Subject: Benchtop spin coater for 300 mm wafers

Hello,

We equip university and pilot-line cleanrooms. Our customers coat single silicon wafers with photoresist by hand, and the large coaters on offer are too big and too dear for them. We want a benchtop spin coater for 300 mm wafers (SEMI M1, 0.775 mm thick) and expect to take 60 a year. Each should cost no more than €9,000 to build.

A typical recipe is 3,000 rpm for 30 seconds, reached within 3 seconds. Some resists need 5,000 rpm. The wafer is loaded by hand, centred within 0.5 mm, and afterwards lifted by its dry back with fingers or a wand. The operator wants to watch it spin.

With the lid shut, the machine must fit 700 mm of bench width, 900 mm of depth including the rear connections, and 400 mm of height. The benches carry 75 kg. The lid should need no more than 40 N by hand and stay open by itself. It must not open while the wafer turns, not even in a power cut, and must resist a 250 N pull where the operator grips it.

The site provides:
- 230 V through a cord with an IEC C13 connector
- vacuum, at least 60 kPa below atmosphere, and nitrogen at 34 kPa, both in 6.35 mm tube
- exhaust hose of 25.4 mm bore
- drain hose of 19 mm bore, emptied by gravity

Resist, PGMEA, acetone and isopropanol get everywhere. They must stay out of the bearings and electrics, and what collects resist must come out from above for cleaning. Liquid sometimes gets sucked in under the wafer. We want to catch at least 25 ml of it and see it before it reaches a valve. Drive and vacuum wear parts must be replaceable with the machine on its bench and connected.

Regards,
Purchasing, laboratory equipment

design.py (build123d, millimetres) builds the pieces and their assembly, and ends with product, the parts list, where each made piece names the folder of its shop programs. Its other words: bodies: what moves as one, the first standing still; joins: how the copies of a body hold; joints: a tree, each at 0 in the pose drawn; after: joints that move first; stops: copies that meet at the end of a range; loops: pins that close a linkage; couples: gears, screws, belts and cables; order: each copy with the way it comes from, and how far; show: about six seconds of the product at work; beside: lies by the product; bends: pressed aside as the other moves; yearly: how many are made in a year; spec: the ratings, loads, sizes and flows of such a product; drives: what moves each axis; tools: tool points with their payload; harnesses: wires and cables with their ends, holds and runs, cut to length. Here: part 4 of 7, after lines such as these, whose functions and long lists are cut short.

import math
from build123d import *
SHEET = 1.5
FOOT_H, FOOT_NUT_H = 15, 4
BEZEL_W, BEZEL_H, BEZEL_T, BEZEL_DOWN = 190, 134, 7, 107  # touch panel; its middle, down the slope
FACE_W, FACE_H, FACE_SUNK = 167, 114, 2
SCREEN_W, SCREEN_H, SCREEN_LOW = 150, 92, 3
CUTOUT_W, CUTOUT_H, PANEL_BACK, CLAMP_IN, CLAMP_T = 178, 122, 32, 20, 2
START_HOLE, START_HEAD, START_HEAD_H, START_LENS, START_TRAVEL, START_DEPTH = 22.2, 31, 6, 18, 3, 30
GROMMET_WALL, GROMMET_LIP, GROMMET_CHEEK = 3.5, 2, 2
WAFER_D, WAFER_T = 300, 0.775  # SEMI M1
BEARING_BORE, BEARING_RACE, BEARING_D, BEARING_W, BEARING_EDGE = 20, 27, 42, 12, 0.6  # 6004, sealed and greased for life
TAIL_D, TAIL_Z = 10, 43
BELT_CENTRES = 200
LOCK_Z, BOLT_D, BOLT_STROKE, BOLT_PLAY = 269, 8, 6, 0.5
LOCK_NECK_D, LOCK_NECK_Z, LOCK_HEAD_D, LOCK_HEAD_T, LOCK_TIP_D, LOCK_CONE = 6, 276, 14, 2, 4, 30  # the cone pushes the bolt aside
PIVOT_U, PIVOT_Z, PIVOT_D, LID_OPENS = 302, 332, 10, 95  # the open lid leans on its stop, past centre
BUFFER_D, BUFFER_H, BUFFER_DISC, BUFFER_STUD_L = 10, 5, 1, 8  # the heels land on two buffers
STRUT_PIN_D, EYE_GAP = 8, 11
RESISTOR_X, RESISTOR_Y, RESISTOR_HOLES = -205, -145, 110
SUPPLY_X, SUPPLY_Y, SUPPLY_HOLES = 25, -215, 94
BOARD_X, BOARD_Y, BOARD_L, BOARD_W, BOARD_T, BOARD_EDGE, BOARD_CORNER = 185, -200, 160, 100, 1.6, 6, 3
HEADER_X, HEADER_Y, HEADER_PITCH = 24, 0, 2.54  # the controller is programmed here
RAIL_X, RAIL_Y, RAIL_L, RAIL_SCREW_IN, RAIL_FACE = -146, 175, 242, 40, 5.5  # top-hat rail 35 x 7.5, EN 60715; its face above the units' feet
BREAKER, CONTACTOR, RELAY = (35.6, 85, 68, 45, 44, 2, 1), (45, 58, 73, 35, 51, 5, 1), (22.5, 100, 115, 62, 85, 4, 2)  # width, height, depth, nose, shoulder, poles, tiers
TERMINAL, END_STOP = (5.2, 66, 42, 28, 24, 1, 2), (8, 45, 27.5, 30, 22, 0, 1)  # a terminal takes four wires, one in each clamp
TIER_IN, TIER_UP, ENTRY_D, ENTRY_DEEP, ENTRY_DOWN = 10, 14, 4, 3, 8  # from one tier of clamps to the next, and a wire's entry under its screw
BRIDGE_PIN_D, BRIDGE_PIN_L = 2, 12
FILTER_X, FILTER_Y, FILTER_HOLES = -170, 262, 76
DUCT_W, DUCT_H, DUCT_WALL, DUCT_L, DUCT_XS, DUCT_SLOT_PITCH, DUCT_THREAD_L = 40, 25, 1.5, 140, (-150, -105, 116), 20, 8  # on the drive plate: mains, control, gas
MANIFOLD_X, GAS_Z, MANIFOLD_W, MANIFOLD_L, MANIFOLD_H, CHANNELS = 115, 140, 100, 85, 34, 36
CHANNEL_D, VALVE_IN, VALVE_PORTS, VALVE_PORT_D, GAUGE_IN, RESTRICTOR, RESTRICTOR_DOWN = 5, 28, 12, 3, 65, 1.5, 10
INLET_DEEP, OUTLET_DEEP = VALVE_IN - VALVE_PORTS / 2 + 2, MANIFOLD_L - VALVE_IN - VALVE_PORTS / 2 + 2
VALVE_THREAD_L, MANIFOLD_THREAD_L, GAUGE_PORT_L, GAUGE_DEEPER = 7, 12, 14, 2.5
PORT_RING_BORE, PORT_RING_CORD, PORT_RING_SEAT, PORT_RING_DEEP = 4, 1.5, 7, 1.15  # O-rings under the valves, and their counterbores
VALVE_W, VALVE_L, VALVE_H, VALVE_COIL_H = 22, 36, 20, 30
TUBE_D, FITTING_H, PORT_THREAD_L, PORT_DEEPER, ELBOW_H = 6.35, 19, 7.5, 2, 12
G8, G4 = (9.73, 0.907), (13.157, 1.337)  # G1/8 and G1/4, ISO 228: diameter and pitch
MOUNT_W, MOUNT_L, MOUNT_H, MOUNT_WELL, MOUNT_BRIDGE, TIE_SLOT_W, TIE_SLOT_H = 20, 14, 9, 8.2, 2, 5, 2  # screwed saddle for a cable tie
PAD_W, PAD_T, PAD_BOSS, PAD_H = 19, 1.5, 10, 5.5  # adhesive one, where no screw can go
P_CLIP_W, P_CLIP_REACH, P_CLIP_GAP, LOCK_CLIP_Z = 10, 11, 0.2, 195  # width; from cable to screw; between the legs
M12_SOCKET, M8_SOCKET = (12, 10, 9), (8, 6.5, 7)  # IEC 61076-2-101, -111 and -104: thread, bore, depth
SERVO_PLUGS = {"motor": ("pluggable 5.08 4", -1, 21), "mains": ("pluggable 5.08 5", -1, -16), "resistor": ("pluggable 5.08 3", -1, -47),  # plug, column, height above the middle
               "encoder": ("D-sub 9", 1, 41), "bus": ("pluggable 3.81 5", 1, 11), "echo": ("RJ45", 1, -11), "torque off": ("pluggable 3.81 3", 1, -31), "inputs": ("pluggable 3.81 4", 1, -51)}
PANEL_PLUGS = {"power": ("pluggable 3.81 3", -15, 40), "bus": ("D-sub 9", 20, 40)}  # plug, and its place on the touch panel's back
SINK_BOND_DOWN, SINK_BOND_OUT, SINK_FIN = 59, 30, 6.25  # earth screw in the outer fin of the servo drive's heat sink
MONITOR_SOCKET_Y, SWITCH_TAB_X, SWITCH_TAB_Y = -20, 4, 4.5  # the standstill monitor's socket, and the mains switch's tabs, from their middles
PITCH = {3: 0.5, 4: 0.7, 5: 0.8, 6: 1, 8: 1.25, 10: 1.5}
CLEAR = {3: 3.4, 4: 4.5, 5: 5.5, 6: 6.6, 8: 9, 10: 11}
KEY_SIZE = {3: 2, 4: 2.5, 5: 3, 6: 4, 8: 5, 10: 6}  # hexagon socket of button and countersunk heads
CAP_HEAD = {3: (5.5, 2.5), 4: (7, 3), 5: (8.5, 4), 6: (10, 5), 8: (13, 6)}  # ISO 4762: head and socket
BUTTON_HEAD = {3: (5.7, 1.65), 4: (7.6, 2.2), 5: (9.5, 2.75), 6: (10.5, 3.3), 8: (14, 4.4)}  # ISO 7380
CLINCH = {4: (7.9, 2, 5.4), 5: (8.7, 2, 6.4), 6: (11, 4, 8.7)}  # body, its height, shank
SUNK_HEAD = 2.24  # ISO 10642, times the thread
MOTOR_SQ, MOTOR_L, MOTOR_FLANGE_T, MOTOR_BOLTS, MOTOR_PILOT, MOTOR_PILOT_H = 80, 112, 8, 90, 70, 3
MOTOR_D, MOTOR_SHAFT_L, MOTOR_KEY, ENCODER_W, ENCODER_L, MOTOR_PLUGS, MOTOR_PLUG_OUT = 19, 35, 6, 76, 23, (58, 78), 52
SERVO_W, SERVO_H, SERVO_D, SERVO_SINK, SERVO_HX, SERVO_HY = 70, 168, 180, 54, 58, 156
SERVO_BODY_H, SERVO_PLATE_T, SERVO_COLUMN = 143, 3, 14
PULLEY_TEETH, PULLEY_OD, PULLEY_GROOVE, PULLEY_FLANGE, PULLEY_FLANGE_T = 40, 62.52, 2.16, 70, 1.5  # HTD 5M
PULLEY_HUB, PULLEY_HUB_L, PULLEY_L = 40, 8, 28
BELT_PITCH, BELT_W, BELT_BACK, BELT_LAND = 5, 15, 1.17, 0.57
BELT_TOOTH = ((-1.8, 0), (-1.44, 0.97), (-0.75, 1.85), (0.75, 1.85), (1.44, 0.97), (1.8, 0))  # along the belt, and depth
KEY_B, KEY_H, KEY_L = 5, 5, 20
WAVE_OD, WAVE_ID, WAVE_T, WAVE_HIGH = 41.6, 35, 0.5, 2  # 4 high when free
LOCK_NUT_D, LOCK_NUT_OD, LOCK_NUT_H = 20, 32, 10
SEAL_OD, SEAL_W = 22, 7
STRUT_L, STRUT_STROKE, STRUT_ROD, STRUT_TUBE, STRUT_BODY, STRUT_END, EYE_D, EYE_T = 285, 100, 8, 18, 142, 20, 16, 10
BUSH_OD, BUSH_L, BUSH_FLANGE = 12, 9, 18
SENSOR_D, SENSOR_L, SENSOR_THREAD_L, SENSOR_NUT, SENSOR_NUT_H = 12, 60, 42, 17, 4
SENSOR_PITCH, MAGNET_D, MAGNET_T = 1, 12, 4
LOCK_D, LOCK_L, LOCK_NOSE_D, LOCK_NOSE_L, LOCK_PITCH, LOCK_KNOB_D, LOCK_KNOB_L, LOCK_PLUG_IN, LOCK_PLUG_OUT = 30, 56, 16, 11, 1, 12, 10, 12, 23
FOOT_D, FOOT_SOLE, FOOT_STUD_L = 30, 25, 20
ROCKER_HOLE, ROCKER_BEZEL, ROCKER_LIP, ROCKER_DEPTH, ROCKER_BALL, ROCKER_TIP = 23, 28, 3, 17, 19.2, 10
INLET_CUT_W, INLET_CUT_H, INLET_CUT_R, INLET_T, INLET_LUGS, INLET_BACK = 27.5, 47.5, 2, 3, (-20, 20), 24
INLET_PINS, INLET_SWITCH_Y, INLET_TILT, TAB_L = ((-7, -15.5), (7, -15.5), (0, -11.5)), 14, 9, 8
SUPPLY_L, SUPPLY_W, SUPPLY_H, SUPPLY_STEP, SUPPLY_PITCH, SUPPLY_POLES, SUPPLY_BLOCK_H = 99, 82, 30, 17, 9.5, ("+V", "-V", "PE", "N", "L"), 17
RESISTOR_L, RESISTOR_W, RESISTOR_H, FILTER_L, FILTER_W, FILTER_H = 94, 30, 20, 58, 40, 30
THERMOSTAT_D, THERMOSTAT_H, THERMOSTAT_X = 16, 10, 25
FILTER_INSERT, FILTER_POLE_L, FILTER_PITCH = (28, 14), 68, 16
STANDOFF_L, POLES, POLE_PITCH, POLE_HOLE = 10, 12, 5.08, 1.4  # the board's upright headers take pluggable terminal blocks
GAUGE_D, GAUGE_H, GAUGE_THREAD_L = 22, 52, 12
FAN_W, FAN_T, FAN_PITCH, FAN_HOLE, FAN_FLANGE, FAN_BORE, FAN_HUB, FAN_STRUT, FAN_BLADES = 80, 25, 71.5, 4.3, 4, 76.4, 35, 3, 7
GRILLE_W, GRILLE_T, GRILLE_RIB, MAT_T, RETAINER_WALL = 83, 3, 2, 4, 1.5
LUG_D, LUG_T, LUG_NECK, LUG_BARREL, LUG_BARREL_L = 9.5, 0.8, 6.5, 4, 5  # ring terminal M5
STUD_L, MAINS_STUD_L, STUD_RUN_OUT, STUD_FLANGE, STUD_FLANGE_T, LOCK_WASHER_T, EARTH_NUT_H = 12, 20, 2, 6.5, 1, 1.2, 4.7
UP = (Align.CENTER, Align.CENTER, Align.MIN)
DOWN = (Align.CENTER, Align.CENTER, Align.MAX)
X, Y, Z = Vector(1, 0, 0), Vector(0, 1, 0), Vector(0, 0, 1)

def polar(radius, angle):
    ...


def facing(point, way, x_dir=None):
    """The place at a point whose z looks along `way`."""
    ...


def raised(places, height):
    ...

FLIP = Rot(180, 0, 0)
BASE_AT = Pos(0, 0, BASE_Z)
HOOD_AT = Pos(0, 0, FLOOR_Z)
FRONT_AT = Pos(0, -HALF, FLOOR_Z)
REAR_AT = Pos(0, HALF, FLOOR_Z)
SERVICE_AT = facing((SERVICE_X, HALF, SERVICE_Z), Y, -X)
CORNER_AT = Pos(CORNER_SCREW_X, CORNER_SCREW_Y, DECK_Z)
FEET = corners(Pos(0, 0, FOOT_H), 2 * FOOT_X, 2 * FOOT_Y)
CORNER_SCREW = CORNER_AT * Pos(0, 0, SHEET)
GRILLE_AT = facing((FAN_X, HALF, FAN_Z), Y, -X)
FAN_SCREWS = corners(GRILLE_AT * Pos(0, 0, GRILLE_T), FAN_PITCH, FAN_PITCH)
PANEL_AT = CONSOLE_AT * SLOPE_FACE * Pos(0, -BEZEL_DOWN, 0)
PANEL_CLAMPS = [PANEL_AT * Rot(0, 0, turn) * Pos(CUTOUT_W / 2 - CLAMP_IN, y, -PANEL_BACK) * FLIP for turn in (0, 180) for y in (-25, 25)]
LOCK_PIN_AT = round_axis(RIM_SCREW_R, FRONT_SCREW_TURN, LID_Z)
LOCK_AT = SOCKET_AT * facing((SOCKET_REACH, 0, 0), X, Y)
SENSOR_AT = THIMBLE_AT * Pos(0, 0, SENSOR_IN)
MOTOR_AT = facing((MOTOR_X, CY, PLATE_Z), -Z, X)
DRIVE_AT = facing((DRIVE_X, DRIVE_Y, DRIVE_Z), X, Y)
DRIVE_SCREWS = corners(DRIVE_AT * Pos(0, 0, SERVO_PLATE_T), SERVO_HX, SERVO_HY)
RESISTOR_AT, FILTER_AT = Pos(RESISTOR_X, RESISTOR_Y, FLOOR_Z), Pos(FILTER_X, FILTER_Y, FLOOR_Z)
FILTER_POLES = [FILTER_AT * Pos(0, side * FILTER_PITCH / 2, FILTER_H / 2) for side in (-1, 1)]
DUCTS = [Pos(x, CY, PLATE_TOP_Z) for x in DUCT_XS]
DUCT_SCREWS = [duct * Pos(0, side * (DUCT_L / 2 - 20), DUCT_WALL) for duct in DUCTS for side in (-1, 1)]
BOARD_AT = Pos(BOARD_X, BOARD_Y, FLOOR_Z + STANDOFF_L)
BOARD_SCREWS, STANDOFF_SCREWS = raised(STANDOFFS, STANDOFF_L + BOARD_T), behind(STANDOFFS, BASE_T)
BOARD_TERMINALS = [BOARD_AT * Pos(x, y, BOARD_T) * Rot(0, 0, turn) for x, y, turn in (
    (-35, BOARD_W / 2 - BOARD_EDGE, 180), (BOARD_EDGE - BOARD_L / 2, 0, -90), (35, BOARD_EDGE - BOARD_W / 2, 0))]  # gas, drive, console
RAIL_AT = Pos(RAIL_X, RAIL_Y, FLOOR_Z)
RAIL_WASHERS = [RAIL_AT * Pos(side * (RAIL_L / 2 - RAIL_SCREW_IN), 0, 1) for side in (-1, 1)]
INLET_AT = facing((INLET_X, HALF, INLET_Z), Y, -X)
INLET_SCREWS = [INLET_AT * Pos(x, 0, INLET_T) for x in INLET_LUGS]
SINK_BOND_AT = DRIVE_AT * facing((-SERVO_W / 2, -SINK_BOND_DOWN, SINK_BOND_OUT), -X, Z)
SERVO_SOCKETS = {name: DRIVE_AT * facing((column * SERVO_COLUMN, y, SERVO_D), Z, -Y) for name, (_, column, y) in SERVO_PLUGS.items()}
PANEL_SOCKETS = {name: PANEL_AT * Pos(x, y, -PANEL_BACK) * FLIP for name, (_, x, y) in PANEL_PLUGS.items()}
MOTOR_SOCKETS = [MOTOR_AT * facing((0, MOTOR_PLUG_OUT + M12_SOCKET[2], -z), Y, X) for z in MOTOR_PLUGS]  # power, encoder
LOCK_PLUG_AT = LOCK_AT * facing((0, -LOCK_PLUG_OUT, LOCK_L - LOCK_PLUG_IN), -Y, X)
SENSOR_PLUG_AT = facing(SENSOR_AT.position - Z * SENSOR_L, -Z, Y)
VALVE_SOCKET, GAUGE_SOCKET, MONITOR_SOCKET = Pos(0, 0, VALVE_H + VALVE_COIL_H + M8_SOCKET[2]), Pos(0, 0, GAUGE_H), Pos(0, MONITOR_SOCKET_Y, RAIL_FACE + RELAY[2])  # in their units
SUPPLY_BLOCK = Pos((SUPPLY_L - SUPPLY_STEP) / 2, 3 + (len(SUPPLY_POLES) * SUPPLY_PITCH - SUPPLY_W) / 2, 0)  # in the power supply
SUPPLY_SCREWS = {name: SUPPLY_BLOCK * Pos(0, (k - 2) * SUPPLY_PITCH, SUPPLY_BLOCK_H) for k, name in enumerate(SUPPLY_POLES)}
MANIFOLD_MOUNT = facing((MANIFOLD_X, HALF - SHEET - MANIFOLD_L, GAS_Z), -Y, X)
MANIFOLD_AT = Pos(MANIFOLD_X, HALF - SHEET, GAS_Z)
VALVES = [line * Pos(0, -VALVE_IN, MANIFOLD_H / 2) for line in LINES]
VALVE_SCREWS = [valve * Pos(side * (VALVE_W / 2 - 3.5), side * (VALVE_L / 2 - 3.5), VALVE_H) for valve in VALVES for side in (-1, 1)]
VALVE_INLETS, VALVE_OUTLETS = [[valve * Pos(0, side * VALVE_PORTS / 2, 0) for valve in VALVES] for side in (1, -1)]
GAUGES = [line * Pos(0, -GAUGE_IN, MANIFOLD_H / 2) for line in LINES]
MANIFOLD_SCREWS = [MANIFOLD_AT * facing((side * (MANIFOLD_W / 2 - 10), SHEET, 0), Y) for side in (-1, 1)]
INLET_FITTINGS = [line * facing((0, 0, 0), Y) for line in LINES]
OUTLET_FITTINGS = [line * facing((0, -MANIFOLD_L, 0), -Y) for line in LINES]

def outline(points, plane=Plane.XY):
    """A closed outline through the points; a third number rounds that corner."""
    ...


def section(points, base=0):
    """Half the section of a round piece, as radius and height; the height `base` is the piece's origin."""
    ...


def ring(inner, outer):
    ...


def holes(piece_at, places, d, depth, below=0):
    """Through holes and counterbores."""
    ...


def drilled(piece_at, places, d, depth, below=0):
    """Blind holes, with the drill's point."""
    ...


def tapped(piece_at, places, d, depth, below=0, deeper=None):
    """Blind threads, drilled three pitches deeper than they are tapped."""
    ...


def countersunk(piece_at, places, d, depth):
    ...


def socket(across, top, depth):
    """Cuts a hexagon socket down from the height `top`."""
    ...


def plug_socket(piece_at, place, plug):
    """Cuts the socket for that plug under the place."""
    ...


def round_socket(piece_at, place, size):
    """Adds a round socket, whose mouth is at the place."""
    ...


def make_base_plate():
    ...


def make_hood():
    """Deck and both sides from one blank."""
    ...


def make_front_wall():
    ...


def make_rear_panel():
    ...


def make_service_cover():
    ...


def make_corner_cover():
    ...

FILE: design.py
# ================================================================ gas and control
def make_manifold():
    """Two lines, vacuum and purge: inlet, up into the valve and down again, past the transmitter, outlet."""
    with BuildPart() as block:
        Box(MANIFOLD_W, MANIFOLD_L, MANIFOLD_H, align=(Align.CENTER, Align.MAX, Align.CENTER))
        tapped(MANIFOLD_AT, INLET_FITTINGS + OUTLET_FITTINGS, G8[0], PORT_THREAD_L, deeper=PORT_DEEPER)
        drilled(MANIFOLD_AT, INLET_FITTINGS, CHANNEL_D, INLET_DEEP)
        drilled(MANIFOLD_AT, OUTLET_FITTINGS, CHANNEL_D, OUTLET_DEEP)
        drilled(MANIFOLD_AT, VALVE_INLETS[:1] + VALVE_OUTLETS, VALVE_PORT_D, MANIFOLD_H / 2)
        drilled(MANIFOLD_AT, VALVE_INLETS[1:], VALVE_PORT_D, RESTRICTOR_DOWN)
        drilled(MANIFOLD_AT, VALVE_INLETS[1:], RESTRICTOR, MANIFOLD_H / 2)  # it sets the purge's flow
        holes(MANIFOLD_AT, VALVE_INLETS + VALVE_OUTLETS, PORT_RING_SEAT, PORT_RING_DEEP)
        tapped(MANIFOLD_AT, GAUGES, G4[0], GAUGE_PORT_L, deeper=GAUGE_DEEPER)
        tapped(MANIFOLD_AT, VALVE_SCREWS, 3, VALVE_THREAD_L, below=VALVE_H)
        tapped(MANIFOLD_AT, MANIFOLD_SCREWS, 5, MANIFOLD_THREAD_L, below=SHEET)
        tapped(MANIFOLD_AT, [MANIFOLD_MOUNT], 4, DUCT_THREAD_L)
    return block.part


def make_controller_board():
    with BuildPart() as board:
        with BuildSketch():
            RectangleRounded(BOARD_L, BOARD_W, BOARD_CORNER)
        extrude(amount=BOARD_T)
        holes(BOARD_AT, BOARD_SCREWS, 3.2, BOARD_T)
        holes(BOARD_AT, [block * pin for block in BOARD_TERMINALS for pin in GridLocations(POLE_PITCH, 1, POLES, 1).local_locations], POLE_HOLE, BOARD_T)
        holes(Location(), [Pos(HEADER_X, HEADER_Y, BOARD_T) * pin for pin in GridLocations(HEADER_PITCH, HEADER_PITCH, 2, 3).local_locations], 1, BOARD_T)
    return board.part


# ================================================================ standard parts
def shank(d, length):
    return [(d / 2, d / 10 - length), (0.4 * d, -length), (0, -length)]


def make_cap_screw(d, length, vent=0):
    head, key = CAP_HEAD[d]
    with BuildPart() as screw:
        revolve(section([(0, d), (head / 2 - d / 10, d), (head / 2, 0.9 * d), (head / 2, 0), (d / 2, 0), *shank(d, length)]), axis=Axis.Z)
        socket(key, d, d / 2)
        if vent:
            Cylinder(vent / 2, 2 * length, mode=Mode.SUBTRACT)
    return screw.part


def make_button_screw(d, length):
    head, height = BUTTON_HEAD[d]
    with BuildPart() as screw:
        with BuildSketch(Plane.XZ):
            with BuildLine():
                Polyline((head / 2, 0.15 * height), (head / 2, 0), (d / 2, 0), *shank(d, length), (0, height), (0.4 * d, height))
                RadiusArc((0.4 * d, height), (head / 2, 0.15 * height), 0.6 * head)
            make_face()
        revolve(axis=Axis.Z)
        socket(KEY_SIZE[d], height, 0.7 * height)
    return screw.part


def make_pan_screw(d, length):
    with BuildPart() as screw:
        revolve(section([(0, 0.775 * d), (0.6 * d, 0.775 * d), (d, 0.35 * d), (d, 0), (d / 2, 0), *shank(d, length)]), axis=Axis.Z)
        with Locations((0, 0, 0.775 * d)):
            with PolarLocations(0, 2, angular_range=180):
                Box(d, d / 4, d / 2, align=DOWN, mode=Mode.SUBTRACT)  # cross recess
    return screw.part


def make_sunk_screw(d, length):
    head = SUNK_HEAD * d / 2
    with BuildPart() as screw:
        revolve(section([(0, 0), (head, 0), (d / 2, d / 2 - head), *shank(d, length)]), axis=Axis.Z)
        socket(KEY_SIZE[d], 0, 0.4 * d)
    return screw.part


def make_wafer_head_screw():
    with BuildPart() as screw:
        revolve(section([(0, 2), (8.5, 2, 1), (8.5, 0), (3, 0), *shank(6, 10)]), axis=Axis.Z)
        socket(KEY_SIZE[6], 2, 2.5)
    return screw.part


def make_set_screw(d, length):
    with BuildPart() as screw:
        revolve(section([(0, 0), (d / 2, 0), *shank(d, length)]), axis=Axis.Z)
        socket(d / 2, 0, 0.6 * d)
    return screw.part


def make_nut(d, across, height):
    with BuildPart() as nut:
        with BuildSketch():
            RegularPolygon(across / 2, 6, major_radius=False)
            Circle(d / 2, mode=Mode.SUBTRACT)
        extrude(amount=height)
    return nut.part


def make_clinch_nut(d):
    body, height, neck = CLINCH[d]
    with BuildPart() as nut:
        revolve(section([(d / 2, -0.9), (neck / 2, -0.9), (neck / 2, 0), (body / 2, 0), (body / 2, height), (d / 2, height)]), axis=Axis.Z)
    return nut.part


def make_washer(bore, outer, thickness):
    with BuildPart() as washer:
        extrude(ring(bore, outer), amount=thickness)
    return washer.part


def make_dowel(d, length):
    with BuildPart() as pin:
        Cylinder(d / 2, length, align=UP)
        chamfer(pin.edges().filter_by(GeomType.CIRCLE), d / 10)
    return pin.part


def make_clip():
    with BuildPart() as clip:
        with BuildSketch():
            add(ring(6, 12))
            Rectangle(6, 5.2, align=(Align.MIN, Align.CENTER), mode=Mode.SUBTRACT)
        extrude(amount=0.7)
    return clip.part


def make_o_ring(bore, cord):
    with BuildPart() as seal:
        Torus((bore + cord) / 2, cord / 2)
    return seal.part

def make_lock_washer():
    with BuildPart() as washer:
        with BuildSketch():
            add(ring(5.1, 9.2))
            Rectangle(5, 0.5, align=(Align.MIN, Align.CENTER), mode=Mode.SUBTRACT)
        extrude(amount=LOCK_WASHER_T)
    return washer.part


def make_clinch_stud(d, length):
    with BuildPart() as stud:
        Cylinder(d / 2, length, align=UP)
        chamfer(stud.edges().group_by(Axis.Z)[-1], 0.6)
    return stud.part


def make_weld_stud(d):
    r, root = d / 2, d / 2 - PITCH[d] / 3
    with BuildPart() as stud:
        revolve(section([(0, 0), (STUD_FLANGE / 2, 0), (STUD_FLANGE / 2, STUD_FLANGE_T), (root, STUD_FLANGE_T), (root, STUD_RUN_OUT), (r, STUD_RUN_OUT), (r, STUD_L - 0.5),
                         (r - 0.5, STUD_L), (0, STUD_L)]), axis=Axis.Z)
    return stud.part


def bearing_ring(fit):
    with BuildPart() as race:
        revolve(section([(fit / 2, 0, BEARING_EDGE), (BEARING_RACE / 2, 0), (BEARING_RACE / 2, BEARING_W), (fit / 2, BEARING_W, BEARING_EDGE)]), axis=Axis.Z)
    return race.part


def make_inner_ring():
    return bearing_ring(BEARING_BORE)


def make_outer_ring():
    return bearing_ring(BEARING_D)


def make_key():
    with BuildPart() as key:
        with BuildSketch():
            SlotOverall(KEY_L, KEY_B)
        extrude(amount=KEY_H)
    return key.part


def make_wave_spring():
    wave, turns = (WAVE_HIGH - WAVE_T) / 2, range(0, 360, 10)
    with BuildPart() as spring:
        rims = [Edge.make_spline([(*polar(d / 2, turn), wave + polar(wave, 3 * turn)[0]) for turn in turns], periodic=True) for d in (WAVE_ID, WAVE_OD)]
        extrude(Face.make_surface_from_curves(*rims), amount=WAVE_T, dir=Z)
    return spring.part


def make_lock_nut():
    with BuildPart() as nut:
        revolve(section([(LOCK_NUT_D / 2, 0), (BEARING_RACE / 2, 0), (LOCK_NUT_OD / 2, 2.5), (LOCK_NUT_OD / 2, LOCK_NUT_H), (LOCK_NUT_D / 2, LOCK_NUT_H)]), axis=Axis.Z)
        with PolarLocations(LOCK_NUT_OD / 2, 3):
            Box(4, 4, LOCK_NUT_H, align=UP, mode=Mode.SUBTRACT)
    return nut.part


def make_vacuum_seal():
    """Its lip opens upward, to the air."""
    r, outer = TAIL_D / 2, SEAL_OD / 2
    with BuildPart() as seal:
        revolve(section([(r + 1.5, 0), (outer - 0.4, 0), (outer, 0.7), (outer, SEAL_W), (outer - 1.6, SEAL_W), (outer - 1.6, 2), (r + 2.1, 2), (r + 2.1, SEAL_W - 0.5),
                         (r + 1, SEAL_W - 0.5), (r, SEAL_W - 1.5), (r, SEAL_W - 2.5), (r + 1.2, 2)]), axis=Axis.Z)
    return seal.part


def make_hinge_bush():
    r, end = BUSH_OD / 2, 1 - BUSH_L
    with BuildPart() as bush:
        revolve(section([(PIVOT_D / 2 + 0.02, end), (r - 0.4, end), (r, end + 0.8), (r, 0), (BUSH_FLANGE / 2, 0), (BUSH_FLANGE / 2, 1), (PIVOT_D / 2 + 0.02, 1)]), axis=Axis.Z)
    return bush.part


def make_standoff():
    with BuildPart() as standoff:
        Cylinder(3.25, STANDOFF_L, align=UP)
        chamfer(standoff.edges().filter_by(GeomType.CIRCLE), 0.44)
        with BuildSketch():
            RegularPolygon(5.5 / 2, 6, major_radius=False, rotation=30)
            Circle(1.5, mode=Mode.SUBTRACT)
        extrude(amount=STANDOFF_L, mode=Mode.INTERSECT)
    return standoff.part


def make_foot():
    with BuildPart() as foot:
        revolve(section([(0, -FOOT_H), (FOOT_SOLE / 2, -FOOT_H, 2), (FOOT_D / 2, 0), (FOOT_D / 2 - 1, 0), (FOOT_D / 2 - 1, -2), (0, -2)]), axis=Axis.Z)
    return foot.part


def make_foot_stud():
    with BuildPart() as stud:
        revolve(section([(0, -2), (FOOT_D / 2 - 1, -2), (FOOT_D / 2 - 1, 0), (4, 0), (4, FOOT_STUD_L - 0.8), (3.2, FOOT_STUD_L), (0, FOOT_STUD_L)]), axis=Axis.Z)
    return stud.part


# ================================================================ bought units of the drive and the hinge
def make_motor_case():
    with BuildPart() as case:
        Box(MOTOR_SQ, MOTOR_SQ, MOTOR_L - ENCODER_L, align=DOWN)
        chamfer(case.edges().filter_by(Axis.Z), 4.8)
        with Locations((0, 0, ENCODER_L - MOTOR_L)):
            Box(ENCODER_W, ENCODER_W, ENCODER_L, align=DOWN)
        with PolarLocations(MOTOR_BOLTS / 2, 4, 45):
            Cylinder(CLEAR[6] / 2, MOTOR_FLANGE_T, align=DOWN, mode=Mode.SUBTRACT)
            with Locations((0, 0, -MOTOR_FLANGE_T)):
                Cylinder(6.6, MOTOR_L, align=DOWN, mode=Mode.SUBTRACT)  # room for screws and key
        Cylinder(MOTOR_PILOT / 2, MOTOR_PILOT_H, align=UP)
        with Locations(*[(0, MOTOR_PLUG_OUT, -z) for z in MOTOR_PLUGS]):
            Box(24, 24, 15, align=(Align.CENTER, Align.MAX, Align.CENTER))
        for place in MOTOR_SOCKETS:
            round_socket(MOTOR_AT, place, M12_SOCKET)
        with Locations((0, 0, MOTOR_PILOT_H)):
            Cylinder(MOTOR_D / 2 + 0.1, 0.8 * MOTOR_L, align=DOWN, mode=Mode.SUBTRACT)
    return case.part


def make_motor_shaft():
    with BuildPart() as shaft:
        with Locations((0, 0, MOTOR_SHAFT_L)):
            Cylinder(MOTOR_D / 2, MOTOR_SHAFT_L + 0.75 * MOTOR_L, align=DOWN)
        chamfer(shaft.edges().group_by(Axis.Z)[-1], 0.8)
        with Locations((MOTOR_D / 2 + 0.4 * MOTOR_KEY, 0, 20)):
            Box(MOTOR_KEY, MOTOR_KEY, 22, align=(Align.MAX, Align.CENTER, Align.CENTER))
    return shaft.part


def make_pulley(bore, key, keyway):
    rim, face = PULLEY_OD / 2, PULLEY_L - PULLEY_HUB_L - 2 * PULLEY_FLANGE_T
    with BuildPart() as pulley:
        Cylinder(PULLEY_HUB / 2, PULLEY_HUB_L, align=UP)
        with Locations((0, 0, PULLEY_HUB_L), (0, 0, PULLEY_L - PULLEY_FLANGE_T)):
            Cylinder(PULLEY_FLANGE / 2, PULLEY_FLANGE_T, align=UP)
        with BuildSketch(Plane.XY.offset(PULLEY_HUB_L + PULLEY_FLANGE_T)):
            Circle(rim)
            with PolarLocations(rim, PULLEY_TEETH):
                SlotOverall(2 * PULLEY_GROOVE, 3.2, mode=Mode.SUBTRACT)
        extrude(amount=face)
        with BuildSketch():
            Circle(bore / 2)
            Rectangle(bore / 2 + keyway, key, align=(Align.MIN, Align.CENTER))
        extrude(amount=PULLEY_L, mode=Mode.SUBTRACT)
        holes(Location(), [facing((0, 0, PULLEY_HUB_L / 2), -way) for way in (X, Y)], 5, PULLEY_HUB)  # for the set screws
    return pulley.part


def make_belt():
    r, run, half = PULLEY_TEETH * BELT_PITCH / (2 * math.pi), BELT_CENTRES, BELT_CENTRES + PULLEY_TEETH * BELT_PITCH / 2

    def point(s, depth):  # s along the loop, from beside the spindle
        side, s = (1, s) if s < half else (-1, s - half)
        x, y = polar(r - BELT_LAND - depth, 90 - math.degrees(max(s - run, 0) / r))
        return run / 2 + side * (min(s, run) - run / 2 + x), side * y

    with BuildPart() as belt:
        with BuildSketch(Plane.XY.offset(-BELT_W / 2)):
            with Locations((run / 2, 0)):
                SlotCenterToCenter(run, 2 * (r + BELT_BACK))
            Polygon(*[point((k * BELT_PITCH + s) % (2 * half), depth) for k in range(round(2 * half / BELT_PITCH)) for s, depth in BELT_TOOTH], align=None, mode=Mode.SUBTRACT)
        extrude(amount=BELT_W)
    return belt.part


def strut_eye(x, way):
    with BuildPart() as eye:
        with Locations((x, 0, 0)):
            Cylinder(EYE_D / 2, EYE_T)
            with Locations((way * (STRUT_END - 3) / 2, 0, 0)):
                Box(STRUT_END - 3, 0.8 * EYE_D, EYE_T)
            with Locations(facing((way * (STRUT_END - 1.5), 0, 0), X)):
                Cylinder(0.45 * EYE_D, 3)
            Cylinder(STRUT_PIN_D / 2 + 0.05, EYE_T, mode=Mode.SUBTRACT)
    return eye.part


def make_strut_tube():
    r, bore, end = STRUT_TUBE / 2, STRUT_ROD / 2 + 0.1, STRUT_END + STRUT_BODY
    with BuildPart() as tube:
        revolve(outline([(STRUT_END, 0), (STRUT_END, r, 2), (end, r, 2), (end, bore), (STRUT_END + 6, bore), (STRUT_END + 6, 0)]), axis=Axis.X)
        add(strut_eye(0, 1))
    return tube.part


def make_strut_rod():
    with BuildPart() as rod:
        with Locations(facing((STRUT_L - STRUT_END, 0, 0), X)):
            Cylinder(STRUT_ROD / 2, STRUT_L - 2 * STRUT_END - STRUT_STROKE - 8, align=DOWN)
        add(strut_eye(STRUT_L, -1))
    return rod.part


def make_buffer():
    with BuildPart() as pad:
        revolve(section([(0, BUFFER_DISC), (BUFFER_D / 2, BUFFER_DISC), (BUFFER_D / 2, BUFFER_H, 0.5), (0, BUFFER_H)]), axis=Axis.Z)
    return pad.part


def make_buffer_stud():
    with BuildPart() as stud:
        revolve(section([(0, BUFFER_DISC), (BUFFER_D / 2, BUFFER_DISC), (BUFFER_D / 2, 0), (2, 0), *shank(4, BUFFER_STUD_L)]), axis=Axis.Z)
    return stud.part


def make_lid_lock():
    """A spring drives its bolt out, and current draws it back."""
    r, nose, bore = LOCK_D / 2, LOCK_NOSE_D / 2, BOLT_D / 2 + 0.03
    with BuildPart() as case:
        revolve(section([(bore, -LOCK_NOSE_L), (nose - 0.6, -LOCK_NOSE_L), (nose, 0.6 - LOCK_NOSE_L), (nose, 0), (r, 0, 1), (r, LOCK_L, 1), (bore, LOCK_L)]), axis=Axis.Z)
        round_socket(LOCK_AT, LOCK_PLUG_AT, M12_SOCKET)
        with Locations((-r, 0, 0), (r, 0, 0)):
            Box(3, LOCK_D, 10, align=UP, mode=Mode.SUBTRACT)  # for a spanner
    return case.part


def make_lock_bolt():
    """The knob on its tail frees the lid by hand, once the side cover is off."""
    r, knob, tip = BOLT_D / 2, LOCK_KNOB_D / 2, LOCK_PIN_AT.position.X + LOCK_NECK_D / 2 + BOLT_PLAY - LOCK_AT.position.X
    with BuildPart() as bolt:
        revolve(section([(0, tip), (r - 0.3, tip), (r, tip + 0.3), (r, LOCK_L), (knob, LOCK_L), (knob, LOCK_L + LOCK_KNOB_L, 2), (0, LOCK_L + LOCK_KNOB_L)]), axis=Axis.Z)
    return bolt.part


def make_wafer():
    with BuildPart() as wafer:
        with BuildSketch():
            Circle(WAFER_D / 2)
            with Locations((0, -WAFER_D / 2)):
                RegularPolygon(1, 4, mode=Mode.SUBTRACT)  # notch
        extrude(amount=WAFER_T)
    return wafer.part


# ================================================================ bought electrics
def make_touch_panel():
    with BuildPart() as panel:
        with BuildSketch():
            RectangleRounded(BEZEL_W, BEZEL_H, 5)
        extrude(amount=BEZEL_T)
        fillet(panel.edges().group_by(Axis.Z)[-1], 2)
        with BuildSketch(Plane.XY.offset(BEZEL_T)):
            RectangleRounded(FACE_W, FACE_H, 3)
        extrude(amount=-FACE_SUNK, taper=30, mode=Mode.SUBTRACT)
        with Locations((0, -SCREEN_LOW, BEZEL_T - FACE_SUNK)):
            Box(SCREEN_W, SCREEN_H, 1.5, align=DOWN, mode=Mode.SUBTRACT)
        Box(CUTOUT_W - 1, CUTOUT_H - 1, PANEL_BACK, align=DOWN)
        holes(PANEL_AT, PANEL_CLAMPS, 4, 8)  # threads for the clamps
        for name, (plug, *_) in PANEL_PLUGS.items():
            plug_socket(PANEL_AT, PANEL_SOCKETS[name], plug)
    return panel.part


def make_screen():
    with BuildPart() as screen:
        with Locations((0, -SCREEN_LOW, BEZEL_T - FACE_SUNK - 1.5)):
            Box(SCREEN_W - 0.2, SCREEN_H - 0.2, 1.2, align=UP)
    return screen.part


def make_panel_clamp():
    """Screwed to the panel's back, its leg presses on the back of the sheet."""
    leg, reach = SHEET - PANEL_BACK, CLAMP_IN + 3
    with BuildPart() as clamp:
        extrude(outline([(-6, 0), (reach, 0, 1), (reach, leg), (reach + CLAMP_T, leg), (reach + CLAMP_T, CLAMP_T, 3), (-6, CLAMP_T)], Plane.XZ), amount=6, both=True)
        Cylinder(CLEAR[4] / 2, CLAMP_T, align=UP, mode=Mode.SUBTRACT)
    return clamp.part


def make_switch_body():
    r = ROCKER_HOLE / 2 - 0.15
    with BuildPart() as body:
        revolve(section([(0, -ROCKER_DEPTH), (r, -ROCKER_DEPTH), (r, 0), (ROCKER_BEZEL / 2, 0), (ROCKER_BEZEL / 2, ROCKER_LIP, 1.5), (0, ROCKER_LIP)]), axis=Axis.Z)
        for side in (-1, 1):  # sprung wings
            extrude(outline([(side * (r - 1), -SHEET), (side * (r + 0.6), -SHEET), (side * (r - 1), 1 - ROCKER_DEPTH)], Plane.XZ), amount=2.5, both=True)
        Sphere(ROCKER_BALL / 2 + 0.2, mode=Mode.SUBTRACT)
        with Locations((0, -3.5, -ROCKER_DEPTH), (0, 3.5, -ROCKER_DEPTH)):
            Box(6.3, 0.8, TAB_L, align=DOWN)
    return body.part


def make_switch_rocker():
    r = ROCKER_BALL / 2
    with BuildPart() as rocker:
        Sphere(r)
        rise = r * math.tan(math.radians(2 * ROCKER_TIP))
        extrude(outline([(-r, -r / 2), (r, -r / 2), (r, ROCKER_LIP + rise), (0, ROCKER_LIP), (-r, ROCKER_LIP)], Plane.YZ), amount=r, both=True, mode=Mode.INTERSECT)
    return rocker.part


def make_start_body():
    well = START_HEAD_H - 3 - START_TRAVEL
    with BuildPart() as body:
        revolve(section([(0, -START_DEPTH), (10, -START_DEPTH), (10, -16), (11, -16), (11, 0), (START_HEAD / 2, 0), (START_HEAD / 2, START_HEAD_H, 2), (START_LENS / 2 + 0.1, START_HEAD_H),
                         (START_LENS / 2 + 0.1, well), (0, well)]), axis=Axis.Z)
        with Locations((0, 0, -START_DEPTH)):
            with PolarLocations(5.5, 4, rotate=False):
                Box(2.8, 0.5, TAB_L, align=DOWN)  # contact and lamp
    return body.part


def make_start_button():
    with BuildPart() as button:
        revolve(section([(0, START_HEAD_H - 3), (START_LENS / 2, START_HEAD_H - 3), (START_LENS / 2, START_HEAD_H + 1, 1), (0, START_HEAD_H + 1)]), axis=Axis.Z)
    return button.part


def make_mains_inlet():
    with BuildPart() as inlet:
        with BuildSketch():
            RectangleRounded(INLET_CUT_W + 3.5, INLET_CUT_H + 4, 2)
            SlotCenterToCenter(INLET_LUGS[1] - INLET_LUGS[0], 10)
        extrude(amount=INLET_T)
        with BuildSketch():
            RectangleRounded(INLET_CUT_W - 0.4, INLET_CUT_H - 0.4, INLET_CUT_R + 0.3)
        extrude(amount=-INLET_BACK)
        extrude(outline([(-12.3, -21.8), (12.3, -21.8), (12.3, -10.2), (7.3, -5.2), (-7.3, -5.2), (-12.3, -10.2)], Plane.XY.offset(INLET_T)), amount=-16.5, mode=Mode.SUBTRACT)
        with Locations(*[(x, y, INLET_T - 1.5) for x, y in INLET_PINS]):
            Box(2, 4, 16, align=DOWN)
        with Locations(*[(x, y, -INLET_BACK) for x, y in INLET_PINS], *[(x, INLET_SWITCH_Y + y, -INLET_BACK) for x in (-SWITCH_TAB_X, SWITCH_TAB_X) for y in (-SWITCH_TAB_Y, SWITCH_TAB_Y)]):
            Box(0.8, 4.8, TAB_L, align=DOWN)
        with Locations((0, INLET_SWITCH_Y, INLET_T)):
            Box(19.2, 13, 9, align=DOWN, mode=Mode.SUBTRACT)  # the rocker's well
        with BuildSketch(Plane.XY.offset(INLET_T)):  # fuse drawer
            Rectangle(24, 8)
            Rectangle(23, 7, mode=Mode.SUBTRACT)
        extrude(amount=-1.5, mode=Mode.SUBTRACT)
        countersunk(INLET_AT, INLET_SCREWS, 3, INLET_T)
    return inlet.part


def make_mains_rocker():
    with BuildPart() as rocker:
        extrude(outline([(-8.8, 3.2), (0, 1.8), (8.8, 3.2), (8.2, -3), (-8.2, -3)], Plane.XZ), amount=6.3, both=True)
    return rocker.part


def make_servo_sink():
    with BuildPart() as sink:
        Box(SERVO_W, SERVO_H, SERVO_PLATE_T, align=UP)
        Box(SERVO_W, SERVO_BODY_H, SERVO_SINK, align=UP)
        with Locations((0, 0, 5)):
            with GridLocations(SERVO_W / 8, 1, 7, 1):
                Box(5, SERVO_H, SERVO_SINK - 9, align=UP, mode=Mode.SUBTRACT)
        holes(DRIVE_AT, DRIVE_SCREWS, 5, SERVO_PLATE_T)
        holes(DRIVE_AT, [SINK_BOND_AT], 5, SINK_FIN)  # tapped through
    return sink.part


def make_servo_drive():
    with BuildPart() as drive:
        with Locations((0, 0, SERVO_D)):
            Box(SERVO_W, SERVO_BODY_H, SERVO_D - SERVO_SINK, align=DOWN)
        fillet(drive.edges().filter_by(Axis.Y).group_by(Axis.Z)[-1], 4)
        with Locations(*[(0, side * SERVO_BODY_H / 2, (SERVO_SINK + SERVO_D) / 2) for side in (-1, 1)]):
            with GridLocations(SERVO_W / 8, 1, 6, 1):
                Box(3.5, 4, 63, mode=Mode.SUBTRACT)  # vents
        for name, (plug, *_) in SERVO_PLUGS.items():
            plug_socket(DRIVE_AT, SERVO_SOCKETS[name], plug)
    return drive.part


def footed_unit(length, width, height, screws):
    with BuildPart() as unit:
        with BuildSketch():
            RectangleRounded(screws + 12, width, 3)
            with GridLocations(screws, 1, 2, 1):
                Circle(CLEAR[4] / 2, mode=Mode.SUBTRACT)
        extrude(amount=DUCT_WALL)
        Box(length, width, height, align=UP)
        fillet(unit.edges().group_by(Axis.Z)[-1].filter_by(Axis.X), 3)
    return unit.part


def make_brake_resistor():
    return footed_unit(RESISTOR_L, RESISTOR_W, RESISTOR_H, RESISTOR_HOLES)


def make_thermostat():
    with BuildPart() as switch:
        revolve(section([(0, 0), (THERMOSTAT_D / 2, 0), (THERMOSTAT_D / 2, THERMOSTAT_H, 1), (0, THERMOSTAT_H)]), axis=Axis.Z)
        with Locations((0, -4, THERMOSTAT_H), (0, 4, THERMOSTAT_H)):
            Box(6.3, 0.8, TAB_L, align=UP)
    return switch.part


def make_mains_filter():
    with BuildPart() as case:
        add(footed_unit(FILTER_L, FILTER_W, FILTER_H, FILTER_HOLES))
        with Locations((0, 0, FILTER_H / 2)):
            Box(FILTER_L, *FILTER_INSERT, mode=Mode.SUBTRACT)
    return case.part


def make_filter_insert():
    """It keeps both poles off the earthed case."""
    with BuildPart() as insert:
        with Locations((0, 0, FILTER_H / 2)):
            Box(FILTER_POLE_L - 2, *FILTER_INSERT)
        with Locations(*[FILTER_AT.inverse() * pole for pole in FILTER_POLES]):
            add(make_filter_pole(), mode=Mode.SUBTRACT)
    return insert.part


def make_filter_pole():
    with BuildPart() as pole:  # line terminal at one end, load terminal at the other
        Box(FILTER_POLE_L, 5, 5)
    return pole.part


def make_power_supply():
    with BuildPart() as supply:
        with BuildSketch():
            Rectangle(SUPPLY_L, SUPPLY_W)
            SlotCenterToCenter(SUPPLY_HOLES, 12, rotation=90)  # its two ears
            with GridLocations(1, SUPPLY_HOLES, 1, 2):
                Circle(CLEAR[4] / 2, mode=Mode.SUBTRACT)
        extrude(amount=DUCT_WALL)
        with Locations((-SUPPLY_STEP / 2, 0, 0)):
            Box(SUPPLY_L - SUPPLY_STEP, SUPPLY_W, SUPPLY_H, align=UP)
            with Locations((0, 0, SUPPLY_H)):
                with GridLocations(12, 12, 6, 6):
                    Cylinder(3, 1, align=DOWN, mode=Mode.SUBTRACT)  # vents
        with Locations(SUPPLY_BLOCK):
            Box(SUPPLY_STEP, len(SUPPLY_POLES) * SUPPLY_PITCH, SUPPLY_BLOCK_H, align=UP)  # terminals
            with GridLocations(1, SUPPLY_PITCH, 1, len(SUPPLY_POLES) + 1):
                Box(SUPPLY_STEP, 1.5, 25, align=UP)
        with Locations(*raised(SUPPLY_SCREWS.values(), LUG_T)):
            add(make_pan_screw(3.5, 5))
    return supply.part


def make_rail():
    half = [(13.5, 0), (13.5, 6.5), (17.5, 6.5), (17.5, 7.5), (12.5, 7.5), (12.5, 1)]
    with BuildPart() as rail:
        extrude(outline(half + [(-y, z) for y, z in half[::-1]], Plane.YZ), amount=RAIL_L / 2, both=True)
        holes(RAIL_AT, RAIL_WASHERS, CLEAR[5], 1)
    return rail.part


def clamp_entry(unit, side, pole, tier):
    """Where a wire goes into a unit on the rail. Side -1 is the front, poles count from the left, and tier 0 is the lower one."""
    width, height, _, _, shoulder, poles, _ = unit
    return facing(((pole - (poles - 1) / 2) * width / poles, side * (height / 2 - tier * TIER_IN), RAIL_FACE + shoulder + tier * TIER_UP - ENTRY_DOWN), Y * side, X)


def make_rail_unit(unit):
    """The case of a unit on the rail; wires enter from both ends, under the poles' screws."""
    width, height, depth, nose, shoulder, poles, tiers = unit
    faces, tops = [*[height / 2 - k * TIER_IN for k in range(tiers)], nose / 2 - 1], [0, *[RAIL_FACE + shoulder + k * TIER_UP for k in range(tiers)], RAIL_FACE + depth]
    half = [(17.6, RAIL_FACE), (17.6, RAIL_FACE - 1), (16, RAIL_FACE - 1), (16, 0), *[(y, z) for k, y in enumerate(faces) for z in tops[k:k + 2]]]
    with BuildPart() as case:
        extrude(outline(half + [(-y, z) for y, z in half[::-1]], Plane.YZ), amount=width / 2, both=True)
        for tier in range(tiers if poles else 0):
            holes(Location(), [clamp_entry(unit, side, pole, tier) for side in (-1, 1) for pole in range(poles)], ENTRY_D, ENTRY_DEEP)
            with Locations((0, 0, tops[tier + 1])):
                with GridLocations(width / poles, faces[tier] + faces[tier + 1], poles, 2):
                    Cylinder(min(3, 0.35 * width / poles), 5, align=DOWN, mode=Mode.SUBTRACT)
    return case.part


def make_monitor():
    with BuildPart() as monitor:
        add(make_rail_unit(RELAY))
        plug_socket(Location(), MONITOR_SOCKET, "RJ45")
    return monitor.part


def make_terminal():
    with BuildPart() as terminal:
        add(make_rail_unit(TERMINAL))
        with Locations((0, 0, RAIL_FACE + TERMINAL[2])):
            Cylinder(BRIDGE_PIN_D / 2, BRIDGE_PIN_L + 1, align=DOWN, mode=Mode.SUBTRACT)  # socket for a bridge
    return terminal.part


def make_bridge():
    with BuildPart() as bridge:
        Box(2 * TERMINAL[0] - 1, 2 * BRIDGE_PIN_D, 3, align=UP)
        with GridLocations(TERMINAL[0], 1, 2, 1):
            Cylinder(BRIDGE_PIN_D / 2, BRIDGE_PIN_L, align=DOWN)
    return bridge.part


def make_end_stop():
    with BuildPart() as stop:
        add(make_rail_unit(END_STOP))
        Cylinder(1.5, 14, align=UP, mode=Mode.SUBTRACT)  # its screw bears on the rail
        with Locations((0, 0, 14)):
            Cylinder(CLEAR[3] / 2, END_STOP[2], align=UP, mode=Mode.SUBTRACT)
    return stop.part


def make_duct():
    with BuildPart() as duct:
        Box(DUCT_W, DUCT_L, DUCT_H - DUCT_WALL, align=UP)
        with Locations((0, 0, DUCT_WALL)):
            Box(DUCT_W - 2 * DUCT_WALL, DUCT_L, DUCT_H, align=UP, mode=Mode.SUBTRACT)
        with Locations((0, 0, 6)):
            with GridLocations(1, DUCT_SLOT_PITCH, 1, DUCT_L // DUCT_SLOT_PITCH):
                Box(DUCT_W, 5, DUCT_H, align=UP, mode=Mode.SUBTRACT)
        holes(DUCTS[0], DUCT_SCREWS[:2], CLEAR[4], DUCT_WALL)
    return duct.part


def make_duct_cover():
    with BuildPart() as cover:
        with Locations((0, 0, DUCT_H)):
            Box(DUCT_W + 2, DUCT_L, 5, align=DOWN)
        Box(DUCT_W, DUCT_L, DUCT_H - DUCT_WALL, align=UP, mode=Mode.SUBTRACT)
    return cover.part


def make_tie_mount():
    with BuildPart() as mount:
        Box(MOUNT_W, MOUNT_L, MOUNT_H, align=UP)
        fillet(mount.edges().group_by(Axis.Z)[-1].filter_by(Axis.X), 2)
        with Locations((0, 0, MOUNT_H - MOUNT_BRIDGE)):
            Box(MOUNT_W, TIE_SLOT_W, TIE_SLOT_H, align=DOWN, mode=Mode.SUBTRACT)
        with Locations((0, 0, MOUNT_H)):
            CounterBoreHole(CLEAR[4] / 2, MOUNT_WELL / 2, MOUNT_H - DUCT_WALL)
            Cylinder(MOUNT_WELL / 2 - 0.1, MOUNT_L, rotation=(90, 0, 0), mode=Mode.SUBTRACT)  # the cradle
    return mount.part


def make_tie_pad():
    with BuildPart() as pad:
        with BuildSketch():
            RectangleRounded(PAD_W, PAD_W, 2)
        extrude(amount=PAD_T)
        Box(PAD_BOSS, PAD_BOSS, PAD_H, align=UP)
        with Locations((0, 0, PAD_T)):
            Box(PAD_BOSS, TIE_SLOT_W, TIE_SLOT_H, align=UP, mode=Mode.SUBTRACT)
    return pad.part

def make_p_clip(bore, band):
    """The cable lies along y, above the origin."""
    r, leg = bore / 2 + band, P_CLIP_REACH + P_CLIP_W / 2
    with BuildPart() as clip:
        with BuildSketch(Plane.XZ):
            Rectangle(leg, 2 * band + P_CLIP_GAP, align=Align.MIN)
            with Locations((0, r)):
                Circle(r)
                Circle(bore / 2, mode=Mode.SUBTRACT)
            with Locations((0, band)):
                Rectangle(leg, P_CLIP_GAP, align=Align.MIN, mode=Mode.SUBTRACT)
        extrude(amount=P_CLIP_W / 2, both=True)
        fillet(clip.edges().filter_by(Axis.Z).group_by(Axis.X)[-1], 0.4 * P_CLIP_W)
        with Locations((P_CLIP_REACH, 0, 0)):
            Cylinder(CLEAR[4] / 2, r, align=UP, mode=Mode.SUBTRACT)
    return clip.part


def make_lug():
    with BuildPart() as lug:
        with BuildSketch():
            Circle(LUG_D / 2)
            Rectangle(LUG_NECK + 1, LUG_BARREL - 1, align=(Align.MIN, Align.CENTER))
            Circle(5.3 / 2, mode=Mode.SUBTRACT)
        extrude(amount=LUG_T)
        with BuildSketch(Plane.YZ.offset(LUG_NECK)):
            with Locations((0, LUG_BARREL / 2 + 0.1)):
                add(ring(LUG_BARREL - 2 * LUG_T, LUG_BARREL))
        extrude(amount=LUG_BARREL_L)
    return lug.part


def make_fan_frame():
    """The air leaves it between the struts, at z = 0."""
    with BuildPart() as frame:
        with BuildSketch(Plane.XY, Plane.XY.offset(FAN_T - FAN_FLANGE)):
            RectangleRounded(FAN_W, FAN_W, 3.5)
            Circle(FAN_BORE / 2, mode=Mode.SUBTRACT)
            with GridLocations(FAN_PITCH, FAN_PITCH, 2, 2):
                Circle(FAN_HOLE / 2, mode=Mode.SUBTRACT)
        extrude(amount=FAN_FLANGE)
        extrude(ring(FAN_BORE, FAN_W - 0.4), amount=FAN_T)
        with BuildSketch():
            Circle(FAN_HUB / 2)
            for turn in (0, 90):
                Rectangle(FAN_BORE + 1, 4, rotation=turn)
        extrude(amount=FAN_STRUT)
    return frame.part


def make_fan_rotor():
    low, high, tip = FAN_STRUT + 0.4, FAN_T - 0.5, FAN_BORE / 2 - 1
    with BuildPart() as blade:
        for radius, lean, chord in ((FAN_HUB / 2 - 4, 65, 20), (tip + 1, 38, 30)):
            with BuildSketch(Plane((radius, 0, (low + high) / 2), x_dir=(0, *polar(1, lean)), z_dir=X)):
                Rectangle(chord, 1.2)
        loft()
        Cylinder(tip, high, align=UP, mode=Mode.INTERSECT)
    with BuildPart() as rotor:
        revolve(section([(0, low), (FAN_HUB / 2, low), (FAN_HUB / 2, high, 1.5), (0, high)]), axis=Axis.Z)
        with PolarLocations(0, FAN_BLADES):
            add(blade.part)
    return rotor.part


def make_fan_guard():
    with BuildPart() as guard:
        with BuildSketch():
            RectangleRounded(GRILLE_W, GRILLE_W, 4)
            Circle(FAN_BORE / 2, mode=Mode.SUBTRACT)
            for d in (12, 28, 44, 60):
                add(ring(d, d + 2 * GRILLE_RIB))
            for turn in (0, 90):
                Rectangle(FAN_BORE + 1, GRILLE_RIB, rotation=turn)
        extrude(amount=GRILLE_T)
        countersunk(GRILLE_AT, FAN_SCREWS, 4, GRILLE_T)
    return guard.part


def make_filter_mat():
    with BuildPart() as mat:
        with BuildSketch(Plane.XY.offset(GRILLE_T)):
            RectangleRounded(GRILLE_W - 1, GRILLE_W - 1, 4)
        extrude(amount=MAT_T)
    return mat.part


def make_filter_retainer():
    """It is pushed over the guard's rim, and pulls off to change the mat."""
    top, outside, pane = GRILLE_T + MAT_T + RETAINER_WALL, GRILLE_W + 2 * RETAINER_WALL, FAN_BORE / 4
    with BuildPart() as retainer:
        with BuildSketch(Plane.XY.offset(top)):
            RectangleRounded(outside, outside, 4 + RETAINER_WALL)
            with GridLocations(pane, pane, 4, 4):
                Rectangle(pane - GRILLE_RIB, pane - GRILLE_RIB, mode=Mode.SUBTRACT)
        extrude(amount=0.5 - top)
        with BuildSketch():
            RectangleRounded(GRILLE_W, GRILLE_W, 4)
        extrude(amount=GRILLE_T + MAT_T, mode=Mode.SUBTRACT)
    return retainer.part


def make_lid_sensor():
    r = SENSOR_D / 2
    with BuildPart() as sensor:
        revolve(section([(0, 0), (r, 0), (r, -SENSOR_THREAD_L), (r - 0.7, -SENSOR_THREAD_L), (r - 0.7, 10 - SENSOR_L), (r, 10 - SENSOR_L), (r, -SENSOR_L), (0, -SENSOR_L)]), axis=Axis.Z)
        round_socket(SENSOR_AT, SENSOR_PLUG_AT, M12_SOCKET)
    return sensor.part


def make_sensor_magnet():
    with BuildPart() as magnet:
        Cylinder(MAGNET_D / 2, MAGNET_T, align=UP)
    return magnet.part


# ================================================================ bought parts of the gas and waste lines
def make_fitting():
    d, seat = G8[0], FITTING_H - 2.5
    with BuildPart() as fitting:
        revolve(section([(2.25, -6), (d / 2 - 0.5, -6), (d / 2, -5.5), (d / 2, 0), (6, 0), (6, seat), (4.2, seat), (4.2, seat + 1), (5.2, seat + 1), (5.2, FITTING_H),
                         (TUBE_D / 2, FITTING_H), (TUBE_D / 2, 2), (2.25, 2)]), axis=Axis.Z)
        add(make_nut(10, 13, 5))
    return fitting.part


def make_valve():
    with BuildPart() as valve:
        Box(VALVE_W, VALVE_L, VALVE_H, align=UP)
        with Locations((0, 0, VALVE_H)):
            Box(VALVE_W, VALVE_W, VALVE_COIL_H, align=UP)
        round_socket(Location(), VALVE_SOCKET, M8_SOCKET)
        holes(VALVES[0], VALVE_SCREWS[:2], CLEAR[3], VALVE_H)
        with BuildSketch():  # its two ports
            with GridLocations(1, VALVE_PORTS, 1, 2):
                Circle(VALVE_PORT_D / 2)
        extrude(amount=8, mode=Mode.SUBTRACT)
        with Locations((0, 0, 8)):
            Box(VALVE_PORT_D, VALVE_PORTS + VALVE_PORT_D, VALVE_PORT_D, align=UP, mode=Mode.SUBTRACT)
    return valve.part


def make_transmitter():
    with BuildPart() as gauge:
        revolve(section([(1.75, -GAUGE_THREAD_L), (G4[0] / 2, -GAUGE_THREAD_L), (G4[0] / 2, 0), (GAUGE_D / 2 - 0.5, 0), (GAUGE_D / 2 - 0.5, GAUGE_H - 14), (6, GAUGE_H - 14),
                         (6, GAUGE_H), (0, GAUGE_H), (0, 6), (1.75, 6)]), axis=Axis.Z)
        add(make_nut(16, GAUGE_D, 10))
        round_socket(Location(), GAUGE_SOCKET, M12_SOCKET)
    return gauge.part


def make_elbow_fitting():
    d = G8[0]
    with BuildPart() as fitting:
        revolve(section([(0, -6), (d / 2 - 0.5, -6), (d / 2, -5.5), (d / 2, 0), (6, 0), (6, ELBOW_H + 6, 3), (0, ELBOW_H + 6)]), axis=Axis.Z)
        add(make_nut(10, 13, 5))
        with BuildSketch(Plane.YZ):
            with Locations((0, ELBOW_H)):
                Circle(5.5)
        extrude(amount=FITTING_H)
        holes(Location(), [facing((FITTING_H, 0, ELBOW_H), X)], TUBE_D, FITTING_H - 4)
        holes(Location(), [facing((FITTING_H, 0, ELBOW_H), X)], 4.5, FITTING_H)
        holes(Location(), [Pos(0, 0, ELBOW_H + 2.5)], 4.6, 2 * ELBOW_H)
    return fitting.part


def make_grommet(bore):
    """The panel's outer face lies at z = 0."""
    r, groove, lip, back = bore / 2, bore / 2 + GROMMET_WALL, bore / 2 + GROMMET_WALL + GROMMET_LIP, -SHEET - GROMMET_CHEEK
    with BuildPart() as grommet:
        revolve(section([(r, back), (lip, back, 1), (lip, -SHEET), (groove, -SHEET), (groove, 0), (lip, 0), (lip, GROMMET_CHEEK, 1), (r, GROMMET_CHEEK)]), axis=Axis.Z)
    return grommet.part


if __name__ == "__main__":
    clinch_4, clinch_5, button_4x8, sunk_6x25, sunk_8x25 = make_clinch_nut(4), make_clinch_nut(5), make_button_screw(4, 8), make_sunk_screw(6, 25), make_sunk_screw(8, 25)
    button_4x6, button_5x10, button_8x20, cap_6x25 = make_button_screw(4, 6), make_button_screw(5, 10), make_button_screw(8, 20), make_cap_screw(6, 25)
    wafer_head, valve = make_wafer_head_screw(), make_valve()

    def copies(piece, places):
        return [place * piece for place in places]

    assembly = Compound(children=[
        # cabinet
        BASE_AT * make_base_plate(),  # Base plate-1
        HOOD_AT * make_hood(),  # Hood-1
        FRONT_AT * make_front_wall(),  # Front wall-1
        REAR_AT * make_rear_panel(),  # Rear panel-1
        SERVICE_AT * make_service_cover(),  # Service cover-1
        CORNER_AT * make_corner_cover(),  # Corner cover-1
        CORNER_SCREW * wafer_head,  # Corner screw-1
        CORNER_AT * Pos(0, 0, -SHEET) * FLIP * make_clinch_nut(6),  # Deck nut-1
        *copies(make_foot(), FEET),  # Foot
        *copies(make_foot_stud(), FEET),  # Foot stud
        *copies(make_nut(8, 13, FOOT_NUT_H), FEET),  # Foot nut
